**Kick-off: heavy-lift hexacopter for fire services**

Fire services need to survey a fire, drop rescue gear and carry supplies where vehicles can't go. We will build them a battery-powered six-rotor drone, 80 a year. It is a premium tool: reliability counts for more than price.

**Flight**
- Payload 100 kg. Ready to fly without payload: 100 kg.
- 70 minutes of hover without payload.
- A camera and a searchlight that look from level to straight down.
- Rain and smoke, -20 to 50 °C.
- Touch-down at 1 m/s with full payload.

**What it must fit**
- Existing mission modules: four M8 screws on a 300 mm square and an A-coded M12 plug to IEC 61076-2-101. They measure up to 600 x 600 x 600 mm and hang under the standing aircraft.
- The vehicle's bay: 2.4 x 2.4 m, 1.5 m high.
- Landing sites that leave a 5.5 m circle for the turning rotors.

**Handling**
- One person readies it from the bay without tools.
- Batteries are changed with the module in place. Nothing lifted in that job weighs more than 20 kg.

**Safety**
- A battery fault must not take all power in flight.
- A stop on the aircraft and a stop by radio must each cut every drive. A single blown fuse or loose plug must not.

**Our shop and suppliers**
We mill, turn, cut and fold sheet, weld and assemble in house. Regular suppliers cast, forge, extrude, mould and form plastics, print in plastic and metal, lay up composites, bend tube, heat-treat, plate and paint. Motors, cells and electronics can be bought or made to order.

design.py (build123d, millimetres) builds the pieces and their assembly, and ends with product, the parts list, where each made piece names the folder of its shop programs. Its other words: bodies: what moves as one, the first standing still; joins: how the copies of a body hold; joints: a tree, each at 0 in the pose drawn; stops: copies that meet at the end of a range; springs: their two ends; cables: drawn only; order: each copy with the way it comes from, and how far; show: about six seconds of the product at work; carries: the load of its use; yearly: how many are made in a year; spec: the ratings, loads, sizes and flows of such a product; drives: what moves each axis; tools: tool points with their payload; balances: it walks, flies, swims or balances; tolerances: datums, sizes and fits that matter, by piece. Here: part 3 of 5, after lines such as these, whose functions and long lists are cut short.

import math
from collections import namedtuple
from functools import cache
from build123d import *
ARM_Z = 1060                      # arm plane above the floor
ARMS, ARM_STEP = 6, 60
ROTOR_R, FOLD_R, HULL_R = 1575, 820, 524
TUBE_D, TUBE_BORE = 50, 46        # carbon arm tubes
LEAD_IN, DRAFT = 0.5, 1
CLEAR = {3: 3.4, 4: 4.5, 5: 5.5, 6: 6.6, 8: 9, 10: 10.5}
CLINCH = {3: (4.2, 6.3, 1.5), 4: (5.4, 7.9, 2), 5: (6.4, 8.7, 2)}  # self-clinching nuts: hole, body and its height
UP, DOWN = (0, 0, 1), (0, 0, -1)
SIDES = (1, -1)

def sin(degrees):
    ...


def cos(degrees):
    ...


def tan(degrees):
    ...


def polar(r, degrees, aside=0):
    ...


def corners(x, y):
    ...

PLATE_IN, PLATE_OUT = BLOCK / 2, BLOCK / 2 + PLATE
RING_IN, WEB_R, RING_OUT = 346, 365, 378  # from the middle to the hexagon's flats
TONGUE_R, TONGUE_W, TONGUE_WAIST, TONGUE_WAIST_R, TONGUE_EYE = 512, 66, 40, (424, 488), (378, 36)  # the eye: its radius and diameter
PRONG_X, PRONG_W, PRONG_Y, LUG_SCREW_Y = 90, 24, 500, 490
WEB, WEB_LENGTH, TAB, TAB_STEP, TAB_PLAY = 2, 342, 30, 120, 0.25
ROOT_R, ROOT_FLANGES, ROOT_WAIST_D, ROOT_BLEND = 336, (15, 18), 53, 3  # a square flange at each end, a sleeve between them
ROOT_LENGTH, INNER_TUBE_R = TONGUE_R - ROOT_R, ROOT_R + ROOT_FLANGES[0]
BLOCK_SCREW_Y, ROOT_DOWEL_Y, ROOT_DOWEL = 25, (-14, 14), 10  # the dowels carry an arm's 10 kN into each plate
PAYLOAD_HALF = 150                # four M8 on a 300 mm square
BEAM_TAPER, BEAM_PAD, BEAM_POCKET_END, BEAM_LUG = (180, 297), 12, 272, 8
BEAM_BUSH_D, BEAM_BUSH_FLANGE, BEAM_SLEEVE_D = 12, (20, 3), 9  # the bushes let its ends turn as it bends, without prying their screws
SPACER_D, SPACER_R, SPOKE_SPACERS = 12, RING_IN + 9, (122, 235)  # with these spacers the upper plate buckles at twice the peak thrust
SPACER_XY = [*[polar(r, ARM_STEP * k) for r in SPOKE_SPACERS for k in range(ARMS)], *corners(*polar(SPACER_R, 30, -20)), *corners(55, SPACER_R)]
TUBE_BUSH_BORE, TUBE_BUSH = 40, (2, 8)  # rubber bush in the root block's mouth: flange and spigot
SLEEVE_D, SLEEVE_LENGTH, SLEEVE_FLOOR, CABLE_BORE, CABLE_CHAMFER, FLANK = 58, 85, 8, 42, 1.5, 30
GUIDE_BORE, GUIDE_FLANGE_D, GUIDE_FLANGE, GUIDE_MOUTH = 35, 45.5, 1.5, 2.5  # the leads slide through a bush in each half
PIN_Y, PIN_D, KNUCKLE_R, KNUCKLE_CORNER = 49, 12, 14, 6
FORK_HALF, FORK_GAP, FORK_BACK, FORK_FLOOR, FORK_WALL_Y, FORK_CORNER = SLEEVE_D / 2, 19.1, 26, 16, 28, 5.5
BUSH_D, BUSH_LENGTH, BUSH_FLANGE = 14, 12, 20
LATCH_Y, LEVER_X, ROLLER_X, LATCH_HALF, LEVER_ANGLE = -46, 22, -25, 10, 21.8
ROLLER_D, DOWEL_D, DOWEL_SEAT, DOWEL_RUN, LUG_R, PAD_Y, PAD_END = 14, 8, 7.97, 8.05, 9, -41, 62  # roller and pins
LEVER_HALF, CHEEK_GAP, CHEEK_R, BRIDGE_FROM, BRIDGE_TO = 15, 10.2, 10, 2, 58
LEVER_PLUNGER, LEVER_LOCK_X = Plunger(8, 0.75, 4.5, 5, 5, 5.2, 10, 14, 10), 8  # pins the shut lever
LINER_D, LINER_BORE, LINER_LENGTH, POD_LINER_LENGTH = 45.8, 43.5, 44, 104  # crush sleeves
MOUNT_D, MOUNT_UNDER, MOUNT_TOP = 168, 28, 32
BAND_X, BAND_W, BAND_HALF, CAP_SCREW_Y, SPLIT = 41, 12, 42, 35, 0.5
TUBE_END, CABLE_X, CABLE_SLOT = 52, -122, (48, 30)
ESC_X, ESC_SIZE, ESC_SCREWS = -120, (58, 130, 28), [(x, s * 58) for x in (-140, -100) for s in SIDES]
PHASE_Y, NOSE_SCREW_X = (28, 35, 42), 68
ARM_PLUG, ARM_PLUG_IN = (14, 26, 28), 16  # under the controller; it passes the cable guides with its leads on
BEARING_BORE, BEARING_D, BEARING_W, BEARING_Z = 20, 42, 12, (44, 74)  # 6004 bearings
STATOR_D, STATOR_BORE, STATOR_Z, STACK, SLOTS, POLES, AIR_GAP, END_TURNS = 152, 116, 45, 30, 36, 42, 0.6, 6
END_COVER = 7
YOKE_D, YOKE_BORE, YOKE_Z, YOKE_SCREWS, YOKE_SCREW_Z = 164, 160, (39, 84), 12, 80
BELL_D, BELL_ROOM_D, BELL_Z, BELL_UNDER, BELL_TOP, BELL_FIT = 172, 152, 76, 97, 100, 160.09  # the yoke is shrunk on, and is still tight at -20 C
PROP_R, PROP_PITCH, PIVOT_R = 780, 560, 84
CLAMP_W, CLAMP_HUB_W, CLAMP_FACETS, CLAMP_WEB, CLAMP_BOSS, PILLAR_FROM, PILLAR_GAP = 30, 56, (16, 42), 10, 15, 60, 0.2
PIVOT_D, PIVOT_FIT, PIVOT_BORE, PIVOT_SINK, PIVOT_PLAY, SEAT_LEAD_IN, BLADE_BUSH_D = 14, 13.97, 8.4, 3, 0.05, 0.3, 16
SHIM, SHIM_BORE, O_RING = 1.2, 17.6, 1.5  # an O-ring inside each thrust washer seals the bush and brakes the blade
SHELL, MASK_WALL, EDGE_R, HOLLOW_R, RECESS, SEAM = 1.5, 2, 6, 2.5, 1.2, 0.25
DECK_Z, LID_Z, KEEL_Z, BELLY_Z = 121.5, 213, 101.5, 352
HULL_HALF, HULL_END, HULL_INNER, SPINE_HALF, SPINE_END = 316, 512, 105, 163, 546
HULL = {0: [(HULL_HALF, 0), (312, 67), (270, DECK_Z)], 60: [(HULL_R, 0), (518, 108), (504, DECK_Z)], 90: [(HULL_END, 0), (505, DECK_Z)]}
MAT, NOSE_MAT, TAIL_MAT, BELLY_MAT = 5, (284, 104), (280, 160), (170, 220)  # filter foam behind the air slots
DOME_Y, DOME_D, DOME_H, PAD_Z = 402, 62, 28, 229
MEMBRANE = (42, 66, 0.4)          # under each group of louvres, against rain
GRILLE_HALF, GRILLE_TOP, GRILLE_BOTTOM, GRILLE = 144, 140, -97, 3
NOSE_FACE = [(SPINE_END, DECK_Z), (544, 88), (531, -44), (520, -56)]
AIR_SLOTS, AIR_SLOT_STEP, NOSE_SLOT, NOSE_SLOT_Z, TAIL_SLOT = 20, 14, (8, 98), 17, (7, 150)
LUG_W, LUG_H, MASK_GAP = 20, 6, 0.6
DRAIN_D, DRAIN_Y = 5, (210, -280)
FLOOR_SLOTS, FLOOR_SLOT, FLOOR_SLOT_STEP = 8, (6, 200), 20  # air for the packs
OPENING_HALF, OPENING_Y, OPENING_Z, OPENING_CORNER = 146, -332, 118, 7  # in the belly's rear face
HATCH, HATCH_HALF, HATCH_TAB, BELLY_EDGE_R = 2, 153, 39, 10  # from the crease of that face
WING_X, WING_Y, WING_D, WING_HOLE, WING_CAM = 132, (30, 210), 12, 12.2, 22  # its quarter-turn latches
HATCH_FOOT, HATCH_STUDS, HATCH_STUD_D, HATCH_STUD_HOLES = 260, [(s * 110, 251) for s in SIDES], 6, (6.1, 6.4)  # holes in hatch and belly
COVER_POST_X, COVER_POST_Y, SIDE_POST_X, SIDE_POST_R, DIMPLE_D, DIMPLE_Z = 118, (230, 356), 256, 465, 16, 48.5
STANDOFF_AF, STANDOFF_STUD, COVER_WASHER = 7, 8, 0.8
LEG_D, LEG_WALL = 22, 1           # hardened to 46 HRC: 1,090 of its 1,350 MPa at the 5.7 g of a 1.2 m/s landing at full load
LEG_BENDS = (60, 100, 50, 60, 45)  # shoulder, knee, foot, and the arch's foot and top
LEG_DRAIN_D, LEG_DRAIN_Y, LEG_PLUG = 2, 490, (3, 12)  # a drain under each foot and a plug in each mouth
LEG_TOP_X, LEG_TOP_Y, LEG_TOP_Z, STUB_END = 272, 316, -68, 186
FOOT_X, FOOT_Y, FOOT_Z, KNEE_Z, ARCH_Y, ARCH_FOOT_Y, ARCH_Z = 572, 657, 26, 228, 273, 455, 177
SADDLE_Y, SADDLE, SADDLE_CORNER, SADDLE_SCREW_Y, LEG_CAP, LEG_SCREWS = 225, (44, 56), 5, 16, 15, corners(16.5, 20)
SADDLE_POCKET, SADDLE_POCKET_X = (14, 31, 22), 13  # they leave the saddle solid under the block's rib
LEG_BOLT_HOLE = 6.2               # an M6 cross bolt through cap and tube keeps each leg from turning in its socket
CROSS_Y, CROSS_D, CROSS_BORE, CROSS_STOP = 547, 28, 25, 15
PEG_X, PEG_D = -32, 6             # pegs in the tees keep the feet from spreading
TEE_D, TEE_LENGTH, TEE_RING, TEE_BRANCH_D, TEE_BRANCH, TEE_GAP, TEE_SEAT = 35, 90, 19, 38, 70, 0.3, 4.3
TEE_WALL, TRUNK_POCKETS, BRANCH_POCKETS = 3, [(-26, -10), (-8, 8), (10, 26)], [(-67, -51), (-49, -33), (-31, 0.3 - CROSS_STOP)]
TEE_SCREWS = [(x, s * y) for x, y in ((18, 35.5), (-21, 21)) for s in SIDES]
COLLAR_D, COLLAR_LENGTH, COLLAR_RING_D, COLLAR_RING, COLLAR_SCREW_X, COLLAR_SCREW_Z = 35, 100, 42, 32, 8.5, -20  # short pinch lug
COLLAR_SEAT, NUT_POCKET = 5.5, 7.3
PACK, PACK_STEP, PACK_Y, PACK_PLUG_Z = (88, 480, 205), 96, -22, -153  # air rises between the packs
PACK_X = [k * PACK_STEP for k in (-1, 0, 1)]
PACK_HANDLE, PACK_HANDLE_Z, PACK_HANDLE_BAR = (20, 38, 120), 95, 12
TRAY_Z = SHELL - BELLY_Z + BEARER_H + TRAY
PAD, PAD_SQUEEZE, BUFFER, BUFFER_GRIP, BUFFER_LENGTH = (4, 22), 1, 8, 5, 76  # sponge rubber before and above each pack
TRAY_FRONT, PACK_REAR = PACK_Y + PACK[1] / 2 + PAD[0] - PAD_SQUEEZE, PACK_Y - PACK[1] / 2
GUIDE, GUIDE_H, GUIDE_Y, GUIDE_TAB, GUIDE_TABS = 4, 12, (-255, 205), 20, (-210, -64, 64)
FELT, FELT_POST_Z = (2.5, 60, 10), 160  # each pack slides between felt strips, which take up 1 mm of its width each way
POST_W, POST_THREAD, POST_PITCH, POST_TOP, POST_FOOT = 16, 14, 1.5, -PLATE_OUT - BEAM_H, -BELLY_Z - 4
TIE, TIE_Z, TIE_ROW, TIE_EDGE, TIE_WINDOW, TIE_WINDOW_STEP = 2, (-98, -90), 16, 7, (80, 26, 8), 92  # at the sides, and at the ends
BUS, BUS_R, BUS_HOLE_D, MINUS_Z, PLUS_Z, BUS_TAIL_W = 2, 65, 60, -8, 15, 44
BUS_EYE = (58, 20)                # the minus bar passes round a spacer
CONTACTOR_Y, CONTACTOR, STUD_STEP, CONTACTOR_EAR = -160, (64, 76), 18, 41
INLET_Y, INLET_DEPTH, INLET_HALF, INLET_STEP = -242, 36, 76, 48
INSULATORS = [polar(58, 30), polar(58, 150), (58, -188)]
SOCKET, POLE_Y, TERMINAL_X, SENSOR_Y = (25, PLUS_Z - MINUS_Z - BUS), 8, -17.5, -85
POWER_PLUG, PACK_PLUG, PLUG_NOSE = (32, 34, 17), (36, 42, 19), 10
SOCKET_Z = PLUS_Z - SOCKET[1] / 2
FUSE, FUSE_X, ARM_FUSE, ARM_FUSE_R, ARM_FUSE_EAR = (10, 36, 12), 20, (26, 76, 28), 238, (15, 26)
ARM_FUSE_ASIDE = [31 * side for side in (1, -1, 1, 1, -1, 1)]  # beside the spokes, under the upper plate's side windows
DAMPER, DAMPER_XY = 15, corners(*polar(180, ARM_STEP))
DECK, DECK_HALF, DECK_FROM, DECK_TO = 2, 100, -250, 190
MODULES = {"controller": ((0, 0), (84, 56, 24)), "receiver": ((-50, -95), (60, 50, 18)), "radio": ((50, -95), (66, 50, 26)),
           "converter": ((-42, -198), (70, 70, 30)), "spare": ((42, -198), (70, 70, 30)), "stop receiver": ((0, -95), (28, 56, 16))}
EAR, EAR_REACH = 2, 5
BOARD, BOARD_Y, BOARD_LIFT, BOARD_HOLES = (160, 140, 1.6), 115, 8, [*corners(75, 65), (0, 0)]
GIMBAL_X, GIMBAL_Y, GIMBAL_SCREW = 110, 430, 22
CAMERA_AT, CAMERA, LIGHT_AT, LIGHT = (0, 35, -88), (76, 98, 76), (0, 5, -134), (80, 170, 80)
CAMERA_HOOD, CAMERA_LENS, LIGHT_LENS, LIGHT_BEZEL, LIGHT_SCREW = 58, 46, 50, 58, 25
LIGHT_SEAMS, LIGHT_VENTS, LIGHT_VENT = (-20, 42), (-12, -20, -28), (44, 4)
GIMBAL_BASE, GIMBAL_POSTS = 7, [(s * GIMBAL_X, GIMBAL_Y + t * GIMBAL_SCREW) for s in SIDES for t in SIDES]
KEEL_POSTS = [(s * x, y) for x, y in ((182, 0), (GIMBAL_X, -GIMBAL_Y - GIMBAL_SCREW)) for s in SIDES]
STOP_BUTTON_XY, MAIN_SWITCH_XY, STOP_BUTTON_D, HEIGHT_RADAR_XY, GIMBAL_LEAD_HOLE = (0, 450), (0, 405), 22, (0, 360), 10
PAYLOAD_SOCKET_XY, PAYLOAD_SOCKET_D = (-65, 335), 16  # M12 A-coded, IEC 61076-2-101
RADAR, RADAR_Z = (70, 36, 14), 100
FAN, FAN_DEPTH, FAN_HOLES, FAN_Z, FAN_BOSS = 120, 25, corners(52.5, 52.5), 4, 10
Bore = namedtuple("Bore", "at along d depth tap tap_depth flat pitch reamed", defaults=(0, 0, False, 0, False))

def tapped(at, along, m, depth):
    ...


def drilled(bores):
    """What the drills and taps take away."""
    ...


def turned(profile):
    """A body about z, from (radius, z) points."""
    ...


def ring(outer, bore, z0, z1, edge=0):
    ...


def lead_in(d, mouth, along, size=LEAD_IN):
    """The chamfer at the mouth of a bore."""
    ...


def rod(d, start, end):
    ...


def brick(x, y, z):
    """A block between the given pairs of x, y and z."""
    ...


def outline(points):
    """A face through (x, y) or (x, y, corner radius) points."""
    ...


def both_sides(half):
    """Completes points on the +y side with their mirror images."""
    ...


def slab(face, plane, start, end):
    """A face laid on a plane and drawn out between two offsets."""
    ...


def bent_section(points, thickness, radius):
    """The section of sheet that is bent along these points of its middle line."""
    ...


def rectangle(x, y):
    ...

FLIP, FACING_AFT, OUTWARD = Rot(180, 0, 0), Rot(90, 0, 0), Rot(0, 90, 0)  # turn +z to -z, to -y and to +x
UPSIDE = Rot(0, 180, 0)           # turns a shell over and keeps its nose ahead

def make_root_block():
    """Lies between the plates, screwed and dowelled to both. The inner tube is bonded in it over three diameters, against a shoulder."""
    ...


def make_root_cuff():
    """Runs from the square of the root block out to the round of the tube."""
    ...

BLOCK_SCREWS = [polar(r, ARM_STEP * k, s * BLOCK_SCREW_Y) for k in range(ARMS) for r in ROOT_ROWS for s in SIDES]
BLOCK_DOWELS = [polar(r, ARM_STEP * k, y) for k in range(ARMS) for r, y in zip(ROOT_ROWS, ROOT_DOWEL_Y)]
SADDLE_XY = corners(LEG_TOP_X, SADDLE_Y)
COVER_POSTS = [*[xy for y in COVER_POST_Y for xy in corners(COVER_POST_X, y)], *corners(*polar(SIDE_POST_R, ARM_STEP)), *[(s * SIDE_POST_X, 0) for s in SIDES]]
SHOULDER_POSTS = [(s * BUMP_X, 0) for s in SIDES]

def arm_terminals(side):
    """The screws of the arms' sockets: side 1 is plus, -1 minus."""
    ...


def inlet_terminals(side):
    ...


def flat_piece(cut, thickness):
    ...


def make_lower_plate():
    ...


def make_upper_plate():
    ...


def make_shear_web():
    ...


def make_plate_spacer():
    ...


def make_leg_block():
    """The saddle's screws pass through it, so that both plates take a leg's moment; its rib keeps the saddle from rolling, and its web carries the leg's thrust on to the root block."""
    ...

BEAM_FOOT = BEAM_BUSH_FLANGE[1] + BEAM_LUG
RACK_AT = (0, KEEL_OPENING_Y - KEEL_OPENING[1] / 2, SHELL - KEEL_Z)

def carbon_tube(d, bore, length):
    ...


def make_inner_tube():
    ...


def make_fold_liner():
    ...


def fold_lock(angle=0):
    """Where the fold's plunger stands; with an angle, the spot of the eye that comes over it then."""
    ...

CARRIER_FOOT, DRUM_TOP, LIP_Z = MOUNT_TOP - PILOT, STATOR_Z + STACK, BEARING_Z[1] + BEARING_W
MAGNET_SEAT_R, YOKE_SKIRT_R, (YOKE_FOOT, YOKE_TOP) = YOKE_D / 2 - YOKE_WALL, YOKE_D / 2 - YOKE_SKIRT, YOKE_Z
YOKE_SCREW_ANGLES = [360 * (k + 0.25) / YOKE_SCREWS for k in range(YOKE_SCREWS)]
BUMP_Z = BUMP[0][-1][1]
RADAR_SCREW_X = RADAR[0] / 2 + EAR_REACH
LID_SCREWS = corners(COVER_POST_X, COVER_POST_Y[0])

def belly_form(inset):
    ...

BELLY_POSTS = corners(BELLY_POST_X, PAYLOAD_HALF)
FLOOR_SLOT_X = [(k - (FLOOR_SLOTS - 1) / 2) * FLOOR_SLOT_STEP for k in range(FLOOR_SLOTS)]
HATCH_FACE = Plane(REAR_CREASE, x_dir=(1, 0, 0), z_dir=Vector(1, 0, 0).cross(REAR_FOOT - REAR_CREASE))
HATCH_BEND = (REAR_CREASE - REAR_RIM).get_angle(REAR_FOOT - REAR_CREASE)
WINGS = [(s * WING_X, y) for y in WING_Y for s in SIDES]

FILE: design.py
def belly_holes():
    sizes = [(corners(PAYLOAD_HALF, PAYLOAD_HALF), POST_THREAD + 1), (BELLY_POSTS, CLEAR[4] + 0.5), ([(0, y) for y in DRAIN_Y], DRAIN_D)]
    studs = [Bore(tuple(HATCH_FACE.from_local_coords(xy)), tuple(-HATCH_FACE.z_dir), HATCH_STUD_HOLES[1], SHELL + 1) for xy in HATCH_STUDS]
    return [*[Bore((x, y, BELLY_Z), DOWN, d, SHELL + 2) for points, d in sizes for x, y in points], *studs]


def hatch_opening():
    return outline([(x, y, OPENING_CORNER) for x, y in rectangle((-OPENING_HALF, OPENING_HALF), (-HULL_END, OPENING_Y))])


def make_belly_housing():
    """Drawn floor up, as it is formed. The packs slide out through its rear face, with the mission module left on."""
    with BuildPart() as belly:
        add(belly_form(0))
        add(belly_form(SHELL), mode=Mode.SUBTRACT)
        split(bisect_by=Plane.XY.offset(KEEL_Z + SEAM))
        add(slab(hatch_opening(), Plane.XY, OPENING_Z, BELLY_Z), mode=Mode.SUBTRACT)
        with BuildSketch(Plane.XY.offset(BELLY_Z)):
            with Locations(*[(x, 0) for x in FLOOR_SLOT_X]):
                SlotOverall(*FLOOR_SLOT[::-1], rotation=90)
        extrude(amount=-SHELL, mode=Mode.SUBTRACT)
        add(drilled(belly_holes()), mode=Mode.SUBTRACT)
    return belly.part


def make_battery_hatch():
    """Lies on the belly's rear face and bends round its crease."""
    mid = HATCH / 2
    knee = -mid * tan(HATCH_BEND / 2)
    section = bent_section([(knee - HATCH_TAB * cos(HATCH_BEND), mid - HATCH_TAB * sin(HATCH_BEND)), (knee, mid), (HATCH_FOOT, mid)], HATCH, BELLY_EDGE_R)
    with BuildPart() as hatch:
        add(slab(section, Plane.YZ, -HATCH_HALF, HATCH_HALF))
        with Locations(*WINGS):
            Hole(WING_HOLE / 2)
        with Locations(*HATCH_STUDS):
            Hole(HATCH_STUD_HOLES[0] / 2)
    return hatch.part


def mask_body(face, inset):
    """An end of the spine, with bevelled upright edges; its back follows the shells."""
    low = face[-1][1]
    back = [(HULL_END + MASK_GAP - 9 * inset, z) for z in (low + inset, 0)] + [(HULL[90][1][0] + MASK_GAP - 9 * inset, DECK_Z + inset)]
    front = [(y - inset, z + inset * (z in (DECK_Z, low))) for y, z in face]
    with BuildPart() as body:
        add(slab(outline([*front, *back]), Plane.YZ, inset - SPINE_HALF, SPINE_HALF - inset))
        for s in SIDES:
            top, foot = Vector(s * (SPINE_HALF - 12), *face[0]), Vector(s * (SPINE_HALF - 12), *face[-2])
            bevel = Plane(top, z_dir=Vector(s, -1, 0).cross(top - foot) * -s)
            split(bisect_by=bevel.offset(-inset), keep=Keep.BOTTOM)
    return body.part


def mask_lugs(reach):
    """Two lugs are screwed on the upper plate's prongs; two slide under the lower plate's."""
    lugs = []
    for s in SIDES:
        x = (s * PRONG_X - LUG_W / 2, s * PRONG_X + LUG_W / 2)
        lugs.append(brick(x, (LUG_SCREW_Y - 8, reach[0]), (PLATE_OUT, PLATE_OUT + LUG_H)) - rod(CLEAR[4], (s * PRONG_X, LUG_SCREW_Y, 0), (s * PRONG_X, LUG_SCREW_Y, 60)))
        lugs.append(brick(x, (LUG_SCREW_Y, reach[1]), (-PLATE_OUT - 0.3 - LUG_H, -PLATE_OUT - 0.3)))
    return lugs


RADAR_Y = 533


def make_nose():
    with BuildPart() as nose:
        add(mask_body(NOSE_FACE, 0))
        add(mask_body(NOSE_FACE, MASK_WALL), mode=Mode.SUBTRACT)
        with BuildSketch(Plane.XZ.offset(-HULL_END)):
            with Locations((0, NOSE_SLOT_Z)):
                with GridLocations(AIR_SLOT_STEP, 0, AIR_SLOTS, 1):
                    RectangleRounded(*NOSE_SLOT, 2)
        extrude(amount=-50, mode=Mode.SUBTRACT)
        add(mask_lugs((537.5, 529.5)))
        for s in SIDES:
            add(rod(10, (s * RADAR_SCREW_X, RADAR_Y, RADAR_Z), (s * RADAR_SCREW_X, 543.5, RADAR_Z)))
            add(rod(2.2, (s * RADAR_SCREW_X, RADAR_Y, RADAR_Z), (s * RADAR_SCREW_X, 542, RADAR_Z)), mode=Mode.SUBTRACT)
    return nose.part


TAIL_FACE = [(SPINE_END, DECK_Z), (SPINE_END, GRILLE_BOTTOM + 8), (SPINE_END - 8, GRILLE_BOTTOM)]
GRILLE_Y = SPINE_END - MASK_WALL - GRILLE
GRILLE_FOOT = GRILLE_BOTTOM + 14


def make_tail_frame():
    """Drawn facing +y, like the nose."""
    with BuildPart() as frame:
        add(mask_body(TAIL_FACE, 0))
        add(mask_body(TAIL_FACE, MASK_WALL), mode=Mode.SUBTRACT)
        add(brick((3 - GRILLE_HALF, GRILLE_HALF - 3), (GRILLE_Y, 560), (GRILLE_FOOT, 200)), mode=Mode.SUBTRACT)
    return frame.part


def make_tail_grille():
    with BuildPart() as grille:
        add(brick((-GRILLE_HALF - 4, GRILLE_HALF + 4), (GRILLE_Y, GRILLE_Y + GRILLE), (GRILLE_FOOT - 4, DECK_Z - 0.5)))
        add(brick((0.6 - GRILLE_HALF, GRILLE_HALF - 0.6), (GRILLE_Y, GRILLE_Y + GRILLE), (0, GRILLE_TOP - 0.6)))
        with BuildSketch(Plane.XZ.offset(-HULL_END)):
            with Locations((0, FAN_Z)):
                with GridLocations(AIR_SLOT_STEP, 0, AIR_SLOTS, 1):
                    RectangleRounded(*TAIL_SLOT, 2)
        extrude(amount=-50, mode=Mode.SUBTRACT)
        add(mask_lugs((GRILLE_Y + 1, GRILLE_Y + 1)))
        for x, z in FAN_HOLES:
            add(rod(12, (x, GRILLE_Y - FAN_BOSS, FAN_Z + z), (x, GRILLE_Y + 1, FAN_Z + z)))
            add(rod(5, (x, GRILLE_Y - FAN_BOSS, FAN_Z + z), (x, GRILLE_Y - 0.5, FAN_Z + z)), mode=Mode.SUBTRACT)
    return grille.part


def mat_cut(size, lugs=(), bosses=()):
    """Filter foam, with holes for the lugs at these heights and for bosses."""
    with BuildSketch() as mat:
        RectangleRounded(*size, 3)
        for z in lugs:
            with GridLocations(2 * PRONG_X, 0, 2, 1), Locations((0, z)):
                Rectangle(LUG_W + 0.5, LUG_H + 1.5, mode=Mode.SUBTRACT)
        for xy in bosses:
            with Locations(xy):
                Circle(6.2, mode=Mode.SUBTRACT)
    return mat.sketch


LUG_Z = PLATE_OUT + LUG_H / 2
(BROW_Y, BROW_Z), (CHIN_Y, CHIN_Z) = NOSE_FACE[1:3]
NOSE_LEAN = (BROW_Y - CHIN_Y) / (BROW_Z - CHIN_Z)
NOSE_INSIDE = Plane((0, CHIN_Y - MASK_WALL + NOSE_LEAN * (NOSE_SLOT_Z - CHIN_Z), NOSE_SLOT_Z), x_dir=(1, 0, 0), z_dir=(0, -1, NOSE_LEAN))
MATS = {"nose": (NOSE_MAT, [LUG_Z - NOSE_SLOT_Z]), "tail": (TAIL_MAT, [s * LUG_Z - FAN_Z for s in SIDES], FAN_HOLES), "belly": (BELLY_MAT,)}


def make_nose_filter():
    return flat_piece(mat_cut(*MATS["nose"]), MAT)


def make_tail_filter():
    return flat_piece(mat_cut(*MATS["tail"]), MAT)


def make_belly_filter():
    return flat_piece(mat_cut(*MATS["belly"]), MAT)


# ================================================================ landing gear
LEG_HALF_PATH = [(LEG_TOP_X, STUB_END, ARM_Z + LEG_TOP_Z), (LEG_TOP_X, LEG_TOP_Y, ARM_Z + LEG_TOP_Z), (FOOT_X, FOOT_Y, KNEE_Z), (FOOT_X, FOOT_Y, FOOT_Z), (FOOT_X, ARCH_FOOT_Y, FOOT_Z), (FOOT_X, ARCH_Y, ARCH_Z)]
LEG_PATH, LEG_RADII = both_sides(LEG_HALF_PATH), [*LEG_BENDS, *LEG_BENDS[::-1]]


def leg_bolt_holes():
    return [Bore((LEG_TOP_X, s * SADDLE_Y, ARM_Z + LEG_TOP_Z - LEG_D / 2), UP, LEG_BOLT_HOLE, LEG_D + 1) for s in SIDES]


def make_landing_frame():
    with BuildPart() as frame:
        with BuildLine() as path:
            FilletPolyline(*LEG_PATH, radius=LEG_RADII)
        with BuildSketch(Plane(LEG_PATH[0], z_dir=(0, 1, 0))):
            Circle(LEG_D / 2)
            Circle(LEG_D / 2 - LEG_WALL, mode=Mode.SUBTRACT)
        sweep(path=path.wire())
        add([rod(LEG_DRAIN_D, (FOOT_X, s * LEG_DRAIN_Y, 0), (FOOT_X, s * LEG_DRAIN_Y, FOOT_Z)) for s in SIDES], mode=Mode.SUBTRACT)
        add(drilled(leg_bolt_holes()), mode=Mode.SUBTRACT)
    return frame.part


SADDLE_H = -PLATE_OUT - LEG_TOP_Z


def leg_socket_half(height, holes):
    """Drawn about the leg tube's axis."""
    with BuildPart() as half:
        with BuildSketch(Plane.XY.offset(SPLIT)):
            RectangleRounded(*SADDLE, SADDLE_CORNER)
        extrude(amount=height - SPLIT)
        add(rod(LEG_D, (0, -50, 0), (0, 50, 0)), mode=Mode.SUBTRACT)
        add(drilled(holes), mode=Mode.SUBTRACT)
    return half.part


def saddle_holes():
    return [*[tapped((x, y, SPLIT), UP, 5, 13) for x, y in LEG_SCREWS], tapped((0, 0, LEG_D / 2), UP, 6, 15.5),
            *[tapped((0, s * SADDLE_SCREW_Y, SADDLE_H), DOWN, 6, 15) for s in SIDES]]


def leg_cap_holes():
    return [*[Bore((x, y, SPLIT), UP, CLEAR[5], LEG_CAP) for x, y in LEG_SCREWS], Bore((0, 0, LEG_D / 2), UP, LEG_BOLT_HOLE, LEG_CAP - LEG_D / 2 + SPLIT)]


def saddle_pockets():
    with BuildSketch() as pockets:
        with GridLocations(2 * SADDLE_POCKET_X, 0, 2, 1):
            RectangleRounded(*SADDLE_POCKET[:2], 4.5)
    return pockets.sketch


def make_leg_saddle():
    with BuildPart() as saddle:
        add(leg_socket_half(SADDLE_H, saddle_holes()))
        extrude(Plane.XY.offset(SADDLE_H) * saddle_pockets(), SADDLE_POCKET[2], dir=DOWN, mode=Mode.SUBTRACT)
    return saddle.part


def make_leg_cap():
    return leg_socket_half(LEG_CAP, leg_cap_holes())


def nut_pocket(plane):
    with BuildPart() as pocket:
        with BuildSketch(plane):
            RegularPolygon(NUT_POCKET / 2, 6, major_radius=False, rotation=30)
        extrude(amount=30)
    return pocket.part


def drafted(x, y, foot=0, taper=DRAFT):
    """A block between pairs of x and y that narrows upward from its foot."""
    with BuildPart() as block:
        with BuildSketch(Plane.XY.offset(foot)):
            add(outline(rectangle(x, y)))
        extrude(amount=FOOT_Z + 4, taper=taper)
    return block.part


def tee_skin():
    end, ring_from = TEE_LENGTH / 2, TEE_LENGTH / 2 - TEE_RING
    with BuildPart() as skin:
        add(rod(TEE_D, (0, 1 - end, 0), (0, end - 1, 0)))
        add([Rot(-90 * s, 0, 0) * ring(2 * FOOT_Z, 10, ring_from, end, 1.5) & drafted((-40, 40), (s * ring_from, s * end)) for s in SIDES])
        add(rod(TEE_BRANCH_D, (0, 0, 0), (-100, 0, 0)) & drafted((-TEE_BRANCH, -8), (-40, 40)))
        with BuildSketch():
            with Locations(*TEE_SCREWS[2:]):
                Circle(7)
        extrude(amount=TEE_SEAT + 4, taper=DRAFT)
        split(bisect_by=Plane.XY.offset(TEE_GAP))
        add([drafted((x - NUT_POCKET / 2, x + NUT_POCKET / 2), (y - 6.5, y + 6.5), TEE_SEAT, -DRAFT) for x, y in TEE_SCREWS[:2]], mode=Mode.SUBTRACT)
        with BuildSketch(Plane.XY.offset(TEE_SEAT)):
            with Locations(*TEE_SCREWS[2:]):
                RegularPolygon(NUT_POCKET / 2, 6, major_radius=False, rotation=30)
        extrude(amount=20, taper=-DRAFT, mode=Mode.SUBTRACT)
    return skin.part


def tee_seats(reach):
    return [rod(LEG_D, (0, -reach, 0), (0, reach, 0)), rod(CROSS_D, (-CROSS_STOP - 2, 0, 0), (-reach, 0, 0))]


def make_tee_half():
    """Two of them pinch a foot and a cross tube between their ribs; the rings stand on the ground."""
    trunk, hoop = (rod(d - 2 * TEE_WALL, (0, -50, 0), (0, 50, 0)) for d in (TEE_D, 2 * FOOT_Z))
    branch = rod(TEE_BRANCH_D - 2 * TEE_WALL, (0, 0, 0), (-100, 0, 0))
    with BuildPart() as tee:
        add(tee_skin())
        add([trunk & drafted((-12, 20), y) for y in TRUNK_POCKETS], mode=Mode.SUBTRACT)
        add([hoop & drafted((-30, 11.5), (y - 6.5, y + 6.5)) for _, y in TEE_SCREWS[:2]], mode=Mode.SUBTRACT)
        add([branch & drafted(x, (-20, 20)) for x in BRANCH_POCKETS], mode=Mode.SUBTRACT)
        add([branch & drafted((-20, -11), (-7.9, 7.9)), *tee_seats(100)], mode=Mode.SUBTRACT)
        with BuildSketch(Plane.XY.offset(CROSS_BORE / 2 - 1)):
            with Locations((PEG_X, 0)):
                Circle(PEG_D / 2 - 0.05)
        extrude(amount=(TEE_BRANCH_D - CROSS_BORE) / 2 - 1, taper=-DRAFT)
        with Locations(*TEE_SCREWS):
            Hole(CLEAR[4] / 2)
    return tee.part


def make_tube_collar():
    """Pinches the middle of a cross tube."""
    with BuildPart() as collar:
        add(Rot(0, 90, 0) * ring(COLLAR_D, CROSS_D, -COLLAR_LENGTH / 2, COLLAR_LENGTH / 2, LEAD_IN))
        add(Rot(0, 90, 0) * ring(COLLAR_RING_D, COLLAR_D - 3, -COLLAR_RING / 2, COLLAR_RING / 2, 1))
        add(slab(outline(both_sides([(-COLLAR_SCREW_Z + 5.5, COLLAR_SEAT + 2, 2), (17, COLLAR_SEAT + 2)])), Plane((0, 0, 0), x_dir=DOWN, z_dir=(1, 0, 0)), 1 - COLLAR_RING / 2, COLLAR_RING / 2 - 1))
        add(brick((-60, 60), (-1, 1), (-50, 0)), mode=Mode.SUBTRACT)
        for s in SIDES:
            x = s * COLLAR_SCREW_X
            add(rod(CLEAR[4], (x, -20, COLLAR_SCREW_Z), (x, 20, COLLAR_SCREW_Z)), mode=Mode.SUBTRACT)
            add([nut_pocket(Plane((x, t * COLLAR_SEAT, COLLAR_SCREW_Z), x_dir=UP, z_dir=(0, t, 0))) for t in SIDES], mode=Mode.SUBTRACT)
    return collar.part


CROSS_LENGTH = 2 * (FOOT_X - CROSS_STOP)


def make_cross_tube():
    with BuildPart() as tube:
        add(carbon_tube(CROSS_D, CROSS_BORE, CROSS_LENGTH))
        with Locations(*[(CROSS_LENGTH / 2 + s * (FOOT_X + PEG_X), 0) for s in SIDES]):
            Hole(PEG_D / 2 + 0.1)
    return tube.part


# ================================================================ power distribution and avionics deck
def bus_hub():
    with BuildSketch() as hub:
        add(outline([(*polar(BUS_R / cos(30), ARM_STEP * (k + 0.5)), 6) for k in range(ARMS)]))
    return hub.sketch


def minus_bar_cut():
    inner = CONTACTOR[0] / 2 + 6
    with BuildSketch() as bar:
        add(bus_hub())
        add(outline([(inner, 0), (inner, INLET_Y + INLET_DEPTH, 5), (-INLET_HALF, INLET_Y + INLET_DEPTH, 4), (-INLET_HALF, INLET_Y, 4), (INLET_HALF, INLET_Y, 4), (INLET_HALF, -30, 10), (BUS_R - 10, 0)]))
        with Locations(polar(SPOKE_SPACERS[0], -ARM_STEP)):
            Circle(BUS_EYE[0] / 2)
            Circle(BUS_EYE[1] / 2, mode=Mode.SUBTRACT)
        Circle(BUS_HOLE_D / 2, mode=Mode.SUBTRACT)
        with Locations(*INSULATORS, *arm_terminals(-1), *inlet_terminals(-1)):
            Circle(CLEAR[6] / 2, mode=Mode.SUBTRACT)
    return bar.sketch


def plus_bar_cut():
    stud = CONTACTOR_Y + STUD_STEP
    with BuildSketch() as bar:
        add(bus_hub())
        add(outline([(BUS_TAIL_W / 2, 0), (BUS_TAIL_W / 2, stud - 14, 4), (-BUS_TAIL_W / 2, stud - 14, 4), (-BUS_TAIL_W / 2, 0)]))
        Circle(BUS_HOLE_D / 2, mode=Mode.SUBTRACT)
        with Locations(*arm_terminals(1)):
            Circle(CLEAR[6] / 2, mode=Mode.SUBTRACT)
        with Locations((0, stud)):
            Circle(CLEAR[8] / 2, mode=Mode.SUBTRACT)
    return bar.sketch


def inlet_bar_cut():
    stud = CONTACTOR_Y - STUD_STEP
    half = [(BUS_TAIL_W / 2, stud + 14, 4), (BUS_TAIL_W / 2, INLET_Y + INLET_DEPTH, 8), (INLET_HALF, INLET_Y + INLET_DEPTH, 4), (INLET_HALF, INLET_Y, 4)]
    with BuildSketch() as bar:
        add(outline([*half, *[(-x, y, r) for x, y, r in half[::-1]]]))
        with Locations(*inlet_terminals(1)):
            Circle(CLEAR[6] / 2, mode=Mode.SUBTRACT)
        with Locations((0, stud)):
            Circle(CLEAR[8] / 2, mode=Mode.SUBTRACT)
    return bar.sketch


def make_minus_bar():
    return flat_piece(minus_bar_cut(), BUS)


def make_plus_bar():
    return flat_piece(plus_bar_cut(), BUS)


def make_inlet_bar():
    return flat_piece(inlet_bar_cut(), BUS)


MODULE_SCREWS = [(x, y + s * (size[1] / 2 + EAR_REACH)) for (x, y), size in MODULES.values() for s in SIDES]
BOARD_POSTS = [(x, BOARD_Y + y) for x, y in BOARD_HOLES]


def deck_cut():
    with BuildSketch() as deck:
        add(outline([(x, y, 8) for x, y in rectangle((-DECK_HALF, DECK_HALF), (DECK_FROM, DECK_TO))]))
        with Locations((36, BOARD_Y), (-36, BOARD_Y)):
            RectangleRounded(58, 118, 10, mode=Mode.SUBTRACT)
        with Locations((68, -6), (-68, -6)):
            RectangleRounded(38, 92, 10, mode=Mode.SUBTRACT)
        for xy, (width, length, _) in MODULES.values():
            with Locations(xy):
                RectangleRounded(width - 16, length - 16, 5, mode=Mode.SUBTRACT)
        with Locations(*DAMPER_XY):
            Circle(CLEAR[4] / 2, mode=Mode.SUBTRACT)
        with Locations(*MODULE_SCREWS, *BOARD_POSTS):
            Circle(CLINCH[3][0] / 2, mode=Mode.SUBTRACT)
    return deck.sketch


def make_avionics_deck():
    return flat_piece(deck_cut(), DECK)


def make_hub_board():
    with BuildPart() as board:
        with BuildSketch():
            Rectangle(*BOARD[:2])
            with Locations(*BOARD_HOLES):
                Circle(1.6, mode=Mode.SUBTRACT)
        extrude(amount=BOARD[2])
    return board.part


# ================================================================ bought parts
def hexagon(across, z0, z1, bore=0):
    with BuildPart() as body:
        with BuildSketch(Plane.XY.offset(z0)):
            RegularPolygon(across / 2, 6, major_radius=False)
            if bore:
                Circle(bore / 2, mode=Mode.SUBTRACT)
        extrude(amount=z1 - z0)
    return body.part


def cap_screw(m, length):
    """ISO 4762"""
    head, key = {3: (5.5, 2.5), 4: (7, 3), 5: (8.5, 4), 6: (10, 5), 8: (13, 6)}[m]
    with BuildPart() as screw:
        add(turned([(0, -length), (m / 2, -length), (m / 2, 0), (head / 2, 0), (head / 2, m), (0, m)]))
        add(hexagon(key, 0.45 * m, m), mode=Mode.SUBTRACT)
    return screw.part


def button_screw(m, length):
    """ISO 7380"""
    head, key, high = {3: (5.7, 2, 1.65), 4: (7.6, 2.5, 2.2), 6: (10.5, 4, 3.3), 8: (14, 5, 4.4)}[m]
    with BuildPart() as screw:
        add(turned([(0, -length), (m / 2, -length), (m / 2, 0), (head / 2, 0), (head / 2, 0.25 * high), (0.7 * key, high), (0, high)]))
        add(hexagon(key, 0.4 * high, high), mode=Mode.SUBTRACT)
    return screw.part


def make_tapping_screw():
    return turned([(0, -9.5), (1.45, -9.5), (1.45, 0), (2.8, 0), (2.8, 1.6), (2, 2.4), (0, 2.4)])


def lock_nut(m):
    """ISO 10511"""
    across, body, high = {4: (7, 3.2, 5), 8: (13, 6.8, 9.2), 10: (16, 8.4, 11.4)}[m]
    with BuildPart() as nut:
        add(hexagon(across, 0, body, m))
        add(ring(0.93 * across, m, body, high))
    return nut.part


def clinch_nut(m):
    hole, body, high = CLINCH[m]
    return turned([(m / 2, -0.9), (hole / 2, -0.9), (hole / 2, 0), (body / 2, 0), (body / 2, high), (m / 2, high)])


def make_o_ring():
    with BuildPart() as o_ring:
        Torus((PIVOT_D + O_RING) / 2, O_RING / 2)
    return o_ring.part


def make_cable_guide():
    """Its origin is on the joint face; its flange lies inside the arm's tube."""
    with BuildPart() as guide:
        add(ring(CABLE_BORE + 0.04, GUIDE_BORE, 0.3, SLEEVE_FLOOR))
        add(ring(GUIDE_FLANGE_D, GUIDE_BORE, SLEEVE_FLOOR, SLEEVE_FLOOR + GUIDE_FLANGE))
        fillet([edge for edge in guide.edges().filter_by(GeomType.CIRCLE) if edge.radius < GUIDE_BORE / 2 + 0.1], GUIDE_MOUTH)
    return guide.part


def make_pod_grommet():
    """Lines the cable slot in the tube and the mount."""
    with BuildPart() as grommet:
        with BuildSketch(Plane.XY.offset(TUBE_D / 2 - 9)):
            SlotOverall(*[v + 0.2 for v in CABLE_SLOT])
            SlotOverall(*[v - 3 for v in CABLE_SLOT], mode=Mode.SUBTRACT)
        extrude(amount=MOUNT_TOP - TUBE_D / 2 + 9)
    return grommet.part


def make_end_cover():
    r = BEARING_D / 2 + 0.1
    return turned([(0, 0), (r, 0), (r, END_COVER - 1), (r - 0.6, END_COVER), (r - 2, END_COVER), (r - 2, 1.5), (0, 1.5)])


def plunger_body(lock):
    """Its hexagon seats against z = 0 from below, with its thread upward."""
    with BuildPart() as body:
        add([hexagon(lock.across, -3, 0), rod(lock.m, (0, 0, 0), (0, 0, lock.threaded))])
        Hole(lock.pin / 2 + 0.02)
    return body.part


def plunger_pin(lock):
    r, rim, tip, end = lock.pin / 2, lock.knob_d / 2, lock.threaded + lock.stroke, -3 - lock.knob
    return turned([(0, end), (rim - 1, end), (rim, end + 1), (rim, end + 4), (rim - 2, end + 6), (rim - 2, -3), (r, -3), (r, tip - LEAD_IN), (r - LEAD_IN, tip), (0, tip)])


def make_beam_bush():
    """Its flange stands on z = 0."""
    (rim, flange), bore, tight = BEAM_BUSH_FLANGE, BEAM_SLEEVE_D / 2, BEAM_BUSH_D / 2 + 0.05
    return turned([(bore, flange), (rim / 2, flange), (rim / 2, 0), (tight, 0), (tight, 0.5 - BEAM_LUG / 2), (bore, 0.5 - BEAM_LUG / 2)])


def make_leg_plug():
    (head, stem), tight = LEG_PLUG, LEG_D / 2 - LEG_WALL + 0.05
    return turned([(0, -head), (LEG_D / 2 - 1, -head), (LEG_D / 2, 1 - head), (LEG_D / 2, 0), (tight, 0), (tight, stem - 1), (tight - 1, stem), (tight - 2, stem), (tight - 2, 0), (0, 0)])


def make_hatch_stud():
    r, tip = HATCH_STUD_D / 2, -HATCH - 4
    return turned([(0, tip), (r - 1, tip), (r, tip + 1), (r, 0), (5, 0), (4, 1.5), (0, 1.5)])


WING_BARREL, WING_SHAFT = 7, 6


def make_wing_barrel():
    """Its flange stands on z = 0."""
    bore = WING_SHAFT / 2 + 0.05
    return turned([(bore, 2), (9, 2), (9, 0), (WING_D / 2, 0), (WING_D / 2, -WING_BARREL), (bore, -WING_BARREL)])


def make_wing_knob():
    with BuildPart() as knob:
        add([rod(WING_SHAFT, (0, 0, -WING_BARREL - 2.1), (0, 0, 2)), rod(14, (0, 0, 2), (0, 0, 4))])
        add(slab(outline(both_sides([(4, 7), (14, 13, 3)])), Plane((0, 0, 0), x_dir=UP, z_dir=(0, 1, 0)), -2, 2))
    return knob.part


def make_wing_cam():
    """Cranked up to the back of the belly's wall."""
    root, grip = -WING_BARREL - 0.1, -HATCH - SHELL
    side = outline([(-5, root), (10, root), (12, grip), (WING_CAM, grip), (WING_CAM, grip - 2), (13, grip - 2), (11, root - 2), (-5, root - 2)])
    with BuildPart() as cam:
        add(slab(side, Plane.XZ, -5, 5))
        Hole(WING_SHAFT / 2)
    return cam.part


def make_tube_bush():
    (flange, spigot), tight, bore = TUBE_BUSH, TUBE_BORE / 2 + 0.15, TUBE_BUSH_BORE / 2
    return turned([(bore + 1, -flange), (TUBE_D / 2, -flange), (TUBE_D / 2, 0), (tight, 0), (tight, spigot - 1), (tight - 1, spigot), (bore, spigot), (bore, 1 - flange)])


def make_vent_membrane():
    with BuildPart() as patch:
        with BuildSketch():
            RectangleRounded(*MEMBRANE[:2], 3)
        extrude(amount=-MEMBRANE[2])
    return patch.part


def dowel_pin(length):
    r = DOWEL_D / 2
    return turned([(0, 0), (r - 0.8, 0), (r, 0.8), (r, length - 0.8), (r - 0.8, length), (0, length)])


def make_thumb_screw():
    return turned([(0, -8), (2.5, -8), (2.5, 0), (5, 0), (5, 7.5), (10, 7.5), (10, 11.5), (0, 11.5)])


def standoff(m, length, across=STANDOFF_AF, stud=STANDOFF_STUD):
    with BuildPart() as post:
        add(hexagon(across, 0, length))
        add(rod(m, (0, 0, -stud), (0, 0, 0)))
        add(rod(m, (0, 0, length - min(12, length - 1.5)), (0, 0, length)), mode=Mode.SUBTRACT)
    return post.part


def circlip(outer, bore, thickness, gap):
    with BuildPart() as clip:
        add(ring(outer, bore, 0, thickness))
        add(brick((-gap / 2, gap / 2), (-outer, 0), (-1, 3)), mode=Mode.SUBTRACT)
    return clip.part


def make_fold_bush():
    return turned([(PIN_D / 2, 1), (BUSH_FLANGE / 2, 1), (BUSH_FLANGE / 2, 0), (BUSH_D / 2, 0), (BUSH_D / 2, 1 - BUSH_LENGTH), (PIN_D / 2, 1 - BUSH_LENGTH)])


def make_latch_switch():
    return brick((-6, 6), (-7.5, 0), (-5, 5))


def make_stator_core():
    with BuildPart() as core:
        with BuildSketch(Plane.XY.offset(STATOR_Z)):
            Circle(STATOR_D / 2)
            with PolarLocations(STATOR_D / 2 - 7, SLOTS, 180 / SLOTS):
                Rectangle(16, 5, mode=Mode.SUBTRACT)
            Circle(STATOR_BORE / 2, mode=Mode.SUBTRACT)
        extrude(amount=STACK)
        add(lead_in(STATOR_BORE, (0, 0, STATOR_Z), UP), mode=Mode.SUBTRACT)
    return core.part


def make_stator_winding():
    """Coil sides in the slots, and the end turns above and below the stack."""
    with BuildPart() as winding:
        with BuildSketch(Plane.XY.offset(STATOR_Z)):
            with PolarLocations(STATOR_D / 2 - 8.5, SLOTS, 180 / SLOTS):
                Rectangle(9, 4.6)
        extrude(amount=STACK)
        add([ring(STATOR_D - 5, STATOR_BORE + 8, z, z + END_TURNS) for z in (STATOR_Z - END_TURNS, DRUM_TOP)])
    return winding.part


def make_magnet_ring():
    with BuildPart() as magnets:
        with BuildSketch(Plane.XY.offset(STATOR_Z)):
            Circle(MAGNET_SEAT_R - 0.03)
            Circle(STATOR_D / 2 + AIR_GAP, mode=Mode.SUBTRACT)
            with PolarLocations(STATOR_D / 2, POLES):
                Rectangle(4, 1.6, mode=Mode.SUBTRACT)
        extrude(amount=STACK)
    return magnets.part


PHASE_Z, PHASE_X = MOUNT_UNDER - 11, -112

def make_motor_controller():
    """Potted, with fins in the rotor's wash; the arm's plug goes into its underside, and the phase leads leave a boss there."""
    length, width, high = ESC_SIZE
    with BuildPart() as box:
        with BuildSketch(Plane((ESC_X, 0, MOUNT_TOP))):
            RectangleRounded(length, width, 6)
        extrude(amount=high)
        chamfer(box.edges().group_by(Axis.Z)[-1], 2.5)
        with Locations((ESC_X, 0, MOUNT_TOP + high)):
            with GridLocations(0, 9, 1, 13):
                Box(length + 2, 4.5, 12, mode=Mode.SUBTRACT)
        add(brick((PHASE_X - 24, PHASE_X), (PHASE_Y[0] - 4, PHASE_Y[2] + 4), (PHASE_Z - 3.5, MOUNT_TOP)))
        add([rod(4, (x, y, MOUNT_TOP), (x, y, MOUNT_TOP + 10)) for x, y in ESC_SCREWS], mode=Mode.SUBTRACT)
        with BuildSketch(Plane((CABLE_X, 0, MOUNT_TOP))):
            RectangleRounded(ARM_PLUG[0] - 0.04, ARM_PLUG[1] - 0.04, 5)
        extrude(amount=ARM_PLUG_IN, mode=Mode.SUBTRACT)
    return box.part


def make_arm_plug():
    with BuildPart() as plug:
        with BuildSketch(Plane((CABLE_X, 0, MOUNT_TOP + ARM_PLUG_IN))):
            RectangleRounded(*ARM_PLUG[:2], 5)
        extrude(amount=-ARM_PLUG[2])
    return plug.part


def make_battery_pack():
    (width, length, high), (thick, reach, tall) = PACK, PACK_HANDLE
    with BuildPart() as pack:
        Box(width, length, high, align=(Align.CENTER, Align.CENTER, Align.MIN))
        fillet(pack.edges(), 5)
        with BuildSketch(Plane.YZ):  # its handle
            with Locations((-length / 2, PACK_HANDLE_Z)):
                RectangleRounded(2 * reach, tall, 18)
                RectangleRounded(2 * (reach - PACK_HANDLE_BAR), tall - 2 * PACK_HANDLE_BAR, 8, mode=Mode.SUBTRACT)
        extrude(amount=thick / 2, both=True)
        with Locations((0, -length / 2, PACK_PLUG_Z - TRAY_Z)):  # its socket
            Box(PACK_PLUG[1] - 4, 2 * PLUG_NOSE, PACK_PLUG[2] - 4, mode=Mode.SUBTRACT)
    return pack.part


def make_pack_buffer():
    """Its origin is on the lower edge of a tie."""
    drop = TIE_Z[1] - TIE_ROW - TIE_EDGE - TRAY_Z - PACK[2] + PAD_SQUEEZE
    with BuildPart() as buffer:
        add(slab(outline([(BUFFER / 2, BUFFER_GRIP), (-BUFFER / 2, BUFFER_GRIP), (-BUFFER / 2, -drop, 3), (BUFFER / 2, -drop, 3)]), Plane.YZ, -BUFFER_LENGTH / 2, BUFFER_LENGTH / 2))
        Box(BUFFER_LENGTH, TIE, BUFFER_GRIP, align=(Align.CENTER, Align.CENTER, Align.MIN), mode=Mode.SUBTRACT)
    return buffer.part


SOCKET_TERMINALS = [((TERMINAL_X, s * POLE_Y, s * SOCKET[1] / 2), (TERMINAL_X, s * POLE_Y, s * (SOCKET[1] / 2 - 10))) for s in SIDES]


def power_socket(plug):
    """Its mouth looks along +x; one pole is screwed to the bar above it, one to the bar below."""
    length, high = SOCKET
    with BuildPart() as socket:
        Box(length, plug[1] + 2, high, align=(Align.MAX, Align.CENTER, Align.CENTER))
        Box(2 * PLUG_NOSE, plug[1] - 4, plug[2] - 4, mode=Mode.SUBTRACT)
        add([rod(6, *ends) for ends in SOCKET_TERMINALS], mode=Mode.SUBTRACT)
    return socket.part


def power_plug(size):
    with BuildPart() as plug:
        Box(*size, align=(Align.MIN, Align.CENTER, Align.CENTER))
        fillet(plug.edges().filter_by(Axis.X), 5)
        Box(PLUG_NOSE, size[1] - 3.96, size[2] - 3.96, align=(Align.MAX, Align.CENTER, Align.CENTER))
    return plug.part


def make_contactor():
    high = PLUS_Z + PLATE_IN
    with BuildPart() as contactor:
        with BuildSketch():
            RectangleRounded(*CONTACTOR, 10)
        extrude(amount=high)
        with BuildSketch():
            SlotCenterToCenter(2 * CONTACTOR_EAR, 14)
            with GridLocations(2 * CONTACTOR_EAR, 0, 2, 1):
                Circle(CLEAR[4] / 2, mode=Mode.SUBTRACT)
        extrude(amount=4)
        add([rod(8, (0, s * STUD_STEP, high), (0, s * STUD_STEP, high + 14)) for s in SIDES])
    return contactor.part


def make_terminal_cap():
    """Grips the corners of a terminal's nut."""
    return turned([(7.3, 0), (9, 0), (9, 12), (7.5, 13.7), (0, 13.7), (0, 12.2), (7.3, 12.2)])


def make_insulator():
    high = MINUS_Z + PLATE_IN
    with BuildPart() as post:
        add(hexagon(17, 0, high))
        add([rod(6, (0, 0, 0), (0, 0, 9)), rod(6, (0, 0, high - 9), (0, 0, high))], mode=Mode.SUBTRACT)
    return post.part


def make_current_sensor():
    return brick((-13, 13), (-11, 11), (0, 9))


def make_lead_fuse():
    width, length, high = FUSE
    return brick((-width / 2, width / 2), (0, length), (0, high))


def make_damper():
    """On four of them the deck swings at 12 Hz; the rotors turn at 20 to 37."""
    with BuildPart() as damper:
        add(turned([(0, -10), (2, -10), (2, 0), (6, 0), (6, 2), (4, 4), (4, DAMPER - 4), (6, DAMPER - 2), (6, DAMPER), (2, DAMPER), (2, DAMPER - 5), (0, DAMPER - 5)]))
    return damper.part


def module(size, hole=CLEAR[3]):
    """A cased electronic unit with a screw ear at each end along y."""
    width, length, high = size
    with BuildPart() as case:
        with BuildSketch():
            RectangleRounded(width, length, 4)
        extrude(amount=high)
        chamfer(case.edges().group_by(Axis.Z)[-1], 1.5)
        with BuildSketch():
            SlotCenterToCenter(length + 2 * EAR_REACH, 10, rotation=90)
            with GridLocations(0, length + 2 * EAR_REACH, 1, 2):
                Circle(hole / 2, mode=Mode.SUBTRACT)
        extrude(amount=EAR)
    return case.part


def make_radar(hole):
    return module((RADAR[1], RADAR[0], RADAR[2]), hole)


def make_fan():
    with BuildPart() as fan:
        with BuildSketch():
            RectangleRounded(FAN, FAN, 7)
            Circle(58, mode=Mode.SUBTRACT)
            with Locations(*FAN_HOLES):
                Circle(2.15, mode=Mode.SUBTRACT)
        extrude(amount=FAN_DEPTH)
        add(rod(42, (0, 0, 0), (0, 0, FAN_DEPTH - 2)))
        add([Rot(0, 0, a) * brick((-59, 59), (-2, 2), (0, 3)) for a in (45, 135)])
        add([Rot(0, 0, 360 * k / 7) * Pos(0, 0, 14) * Rot(35, 0, 0) * brick((14, 55), (-12, 12), (-0.7, 0.7)) for k in range(7)])
    return fan.part


def make_antenna():
    with BuildPart() as dome:
        with BuildSketch(Plane.XZ):
            with BuildLine():
                Polyline((0, DOME_H), (0, -12), (6, -12), (6, 0), (DOME_D / 2, 0), (DOME_D / 2, 4))
                ThreePointArc((DOME_D / 2, 4), (DOME_D / 2 - 11, DOME_H - 7), (0, DOME_H))
            make_face()
        revolve(axis=Axis.Z)
    return dome.part


def make_stop_button():
    r = STOP_BUTTON_D / 2
    return turned([(0, -14), (12, -14), (15, -11), (15, -7), (9, -7), (9, -3), (14, -3), (14, 0), (r, 0), (r, 16), (9, 16), (9, 34), (0, 34)])


def make_main_switch():
    r = STOP_BUTTON_D / 2
    return turned([(0, -3), (8, -3), (8, -2), (12.5, -2), (12.5, 0), (r, 0), (r, 16), (9, 16), (9, 30), (0, 30)])


def make_payload_socket():
    """The module's plug comes from below."""
    r = PAYLOAD_SOCKET_D / 2
    return turned([(0, -4), (4.2, -4), (4.2, 5), (6, 5), (6, -4), (10, -4), (10, 0), (r, 0), (r, 15), (4.2, 15), (4.2, 19), (0, 19)])


def gimbal_yoke(head, size):
    """A base with two tapped ears, a pan housing, and an arm down the +x side to the tilt motor."""
    side = size[0] / 2 + 1
    with BuildPart() as yoke:
        with BuildSketch():
            SlotCenterToCenter(2 * GIMBAL_SCREW, 16, rotation=90)
            Circle(17)
            with GridLocations(0, 2 * GIMBAL_SCREW, 1, 2):
                Circle(2, mode=Mode.SUBTRACT)
        extrude(amount=-GIMBAL_BASE)
        add(rod(33, (0, 0, -GIMBAL_BASE), (0, 0, -26)))
        elbow = Vector(side + 6, -16, -40)
        add([rod(16, (0, 0, -17), elbow), rod(16, elbow, (side + 9, *head[1:])), Pos(elbow) * Solid.make_sphere(9)])
        add(rod(44, (side, *head[1:]), (side + 19, *head[1:])))
        add(rod(12, (side, *head[1:]), (side + 8, *head[1:])), mode=Mode.SUBTRACT)
        add(brick((-side, side), (-60, 60), (-200, -34)), mode=Mode.SUBTRACT)
    return yoke.part


def gimbal_head(size, steps):
    """Looks along +y, and tilts about x. Each step of its case runs between two y, with its square's size and corner."""
    with BuildPart() as head:
        for start, end, across, corner in steps:
            with BuildSketch(Plane.XZ.offset(-start)):
                RectangleRounded(across, across, corner)
            extrude(amount=start - end)
        for face in (0, -1):
            chamfer(head.edges().group_by(Axis.Y)[face], 2)
        add(rod(11.9, (0, 0, 0), (size[0] / 2 + 9, 0, 0)))
    return head.part


def make_camera_head():
    """Its round lens lies deep in a hood."""
    width, length, _ = CAMERA
    with BuildPart() as head:
        add(gimbal_head(CAMERA, [(-length / 2, -length / 2 + 20, width - 14, 18), (-length / 2 + 20, length / 2, width, 20)]))
        with BuildSketch(Plane.XZ.offset(-length / 2)):
            RectangleRounded(CAMERA_HOOD, CAMERA_HOOD, 19)
        extrude(amount=6, mode=Mode.SUBTRACT)
        add(rod(CAMERA_LENS, (0, length / 2, 0), (0, length / 2 - 9, 0)), mode=Mode.SUBTRACT)
    return head.part


def make_searchlight_head():
    """A round lens in a bezel with four screws, two seams round its case, and cooling grooves low on each side."""
    width, length, _ = LIGHT
    front = Plane((0, length / 2 - 3, 0), z_dir=(0, 1, 0))
    with BuildPart() as head:
        add(gimbal_head(LIGHT, [(-length / 2, -45, width - 16, 8), (-45, 60, width, 8), (60, length / 2 - 3, width - 12, 12)]))
        add(front * turned([(0, 0), (LIGHT_BEZEL / 2, 0), (LIGHT_BEZEL / 2 - 1, 3), (0, 3)]))
        add([front * Pos(xy) * ring(5.5, 2.5, 0, 2.5, 0.4) for xy in corners(LIGHT_SCREW, LIGHT_SCREW)])
        add(front * ring(LIGHT_LENS, 0, -4, 3), mode=Mode.SUBTRACT)
        with BuildSketch(*[Plane.XZ.offset(-y) for y in LIGHT_SEAMS]):
            Rectangle(width + 2, width + 2)
            RectangleRounded(width - 2, width - 2, 7, mode=Mode.SUBTRACT)
        extrude(amount=1, mode=Mode.SUBTRACT)
        with BuildSketch(*[Plane.YZ.offset(s * width / 2) for s in SIDES]):
            with Locations(*[(sum(LIGHT_SEAMS) / 2, z) for z in LIGHT_VENTS]):
                SlotOverall(*LIGHT_VENT)
        extrude(amount=3, both=True, mode=Mode.SUBTRACT)
    return head.part


# ================================================================ where each copy stands
BODY = Pos(0, 0, ARM_Z)
ARM_AT = [BODY * Rot(0, 0, ARM_STEP * k) for k in range(ARMS)]
FOLD_AT = [arm * Pos(FOLD_R, 0, 0) for arm in ARM_AT]
POD_AT = [arm * Pos(ROTOR_R, 0, 0) * Rot(180 * (k % 2), 0, 0) for k, arm in enumerate(ARM_AT)]
HUB_AT = [pod * Rot(0, 0, 90) for pod in POD_AT]
PIVOTS = [Rot(0, 0, a) * Pos(PIVOT_R, 0, 0) for a in (0, 180)]
BLADE_AT = [hub * pivot for hub in HUB_AT for pivot in PIVOTS]
TEE_AT = [Pos(x, y, FOOT_Z) * Rot(0, 0, 180 * (x < 0)) for x, y in corners(FOOT_X, CROSS_Y)]
COLLAR_AT = [Pos(0, s * CROSS_Y, FOOT_Z) for s in SIDES]
SADDLE_AT = [BODY * Pos(x, y, LEG_TOP_Z) for x, y in SADDLE_XY]
SOCKET_AT = [arm * Pos(BUS_R, 0, SOCKET_Z) for arm in ARM_AT]
INLET_AT = [BODY * Pos(k * INLET_STEP, INLET_Y, SOCKET_Z) * Rot(0, 0, -90) for k in (-1, 0, 1)]
ARM_FUSE_AT = [arm * Pos(ARM_FUSE_R, aside, -PLATE_IN) * Rot(0, 0, 90) for arm, aside in zip(ARM_AT, ARM_FUSE_ASIDE)]
PACK_PLUG_AT = [BODY * Pos(x, PACK_REAR, PACK_PLUG_Z) * Rot(0, 0, -90) for x in PACK_X]
TAIL = BODY * Rot(0, 0, 180)
CAMERA_BASE, LIGHT_BASE = (BODY * Pos(s * GIMBAL_X, GIMBAL_Y, -KEEL_Z) for s in (-1, 1))
POST_XY = corners(PAYLOAD_HALF, PAYLOAD_HALF)
TIE_AT = [BODY * Rot(0, 0, 90 * k) * Pos(PAYLOAD_HALF + POST_W / 2, 0, TIE_Z[k % 2]) * Plane.YZ.location for k in range(4)]
HATCH_AT = BODY * UPSIDE * HATCH_FACE.location
FELT_AT = [*[Pos(s * PACK_STEP / 2, y, TRAY_Z + GUIDE_H - FELT[2] / 2) * Rot(0, 0, turn) * Pos(GUIDE / 2, 0, 0) for s in SIDES for y in (-PAYLOAD_HALF, PAYLOAD_HALF) for turn in (0, 180)],
           *[Pos(x, y, TRAY_Z + FELT_POST_Z) * Rot(0, 0, 180 * (x > 0)) * Pos(POST_W / 2, 0, 0) * Rot(90, 0, 0) for x, y in POST_XY]]
WING_AT = [HATCH_AT * Pos(x, y, HATCH) * Rot(0, 0, 180 * (x < 0)) for x, y in WINGS]
LEVER_LOCK, FOLD_LOCK = Pos(LEVER_LOCK_X, LATCH_Y, -LEVER_HALF), Pos(*fold_lock(), -FORK_HALF)
YOKE_SCREW_AT = [Rot(0, 0, a) * Pos(YOKE_D / 2, 0, YOKE_SCREW_Z) * OUTWARD for a in YOKE_SCREW_ANGLES]
LEG_AT, RACK_FRAME = [Rot(0, 0, 0), Rot(0, 0, 180)], BODY * Pos(RACK_AT)
QUARTERS = [Location(), FLIP, UPSIDE, Rot(0, 0, 180)]
SEAT_Z = BELL_TOP + CLAMP_BOSS
ON_BEAM = [xy for xy in BLOCK_SCREWS if abs(abs(xy[0]) - PAYLOAD_HALF) < 0.1]
BEAM_UNDER = -PLATE_OUT - BEAM_FOOT - BEAM_BUSH_FLANGE[1]


def at(points, z, turn=Location()):
    return [Pos(x, y, z) * turn for x, y in points]


COVER_SEATS = {"keel": [*at(KEEL_POSTS, -KEEL_Z, FLIP), *at(SHOULDER_POSTS, -BUMP_Z, FLIP)], "belly": at(BELLY_POSTS, -BELLY_Z, FLIP),
               "sides": [*at([xy for xy in COVER_POSTS if xy not in LID_SCREWS], DECK_Z), *at(SHOULDER_POSTS, DIMPLE_Z)], "lid": at(LID_SCREWS, LID_Z)}
COVER_SCREWS = [seat for seats in COVER_SEATS.values() for seat in seats]


def placed(piece, frames, spots=(Location(),)):
    """A copy at each spot in each frame."""
    return [frame * spot * piece for frame in (frames if isinstance(frames, list) else [frames]) for spot in spots]


if __name__ == "__main__":
    m4x8, m4x10, m4x12, m6x10, m6x16 = button_screw(4, 8), button_screw(4, 10), button_screw(4, 12), button_screw(6, 10), button_screw(6, 16)
    m3x6, m4x16, m8x16, m4_nut = button_screw(3, 6), cap_screw(4, 16), cap_screw(8, 16), lock_nut(4)
    assembly = Compound(children=[
        *placed(make_lower_plate(), BODY * Pos(0, 0, -PLATE_OUT)),  # Lower plate
        *placed(make_upper_plate(), BODY * Pos(0, 0, PLATE_IN)),  # Upper plate
        *placed(make_shear_web(), ARM_AT, [Rot(0, 0, ARM_STEP / 2) * Plane.YZ.offset(WEB_R - WEB / 2).location]),  # Shear web
        *placed(make_plate_spacer(), BODY, at(SPACER_XY, -PLATE_IN)),  # Plate spacer
        *placed(make_leg_block(), BODY, [turn * Pos(LEG_TOP_X, SADDLE_Y) for turn in QUARTERS]),  # Leg block
        *placed(make_root_block(), ARM_AT, [Pos(ROOT_R, 0, 0)]),  # Root block
        *placed(dowel_pin(ROOT_DOWEL), BODY, [*at(BLOCK_DOWELS, -PLATE_OUT), *at(BLOCK_DOWELS, PLATE_OUT, FLIP)]),  # Root dowel
        *placed(make_root_cuff(), ARM_AT, [Pos(TONGUE_R, 0, 0)]),  # Root cuff
        *placed(make_inner_tube(), ARM_AT, [Pos(INNER_TUBE_R, 0, 0)]),  # Inner tube
        *placed(make_fold_liner(), ARM_AT, [Pos(TONGUE_R - LINER_LENGTH / 2, 0, 0) * OUTWARD]),  # Root crush sleeve
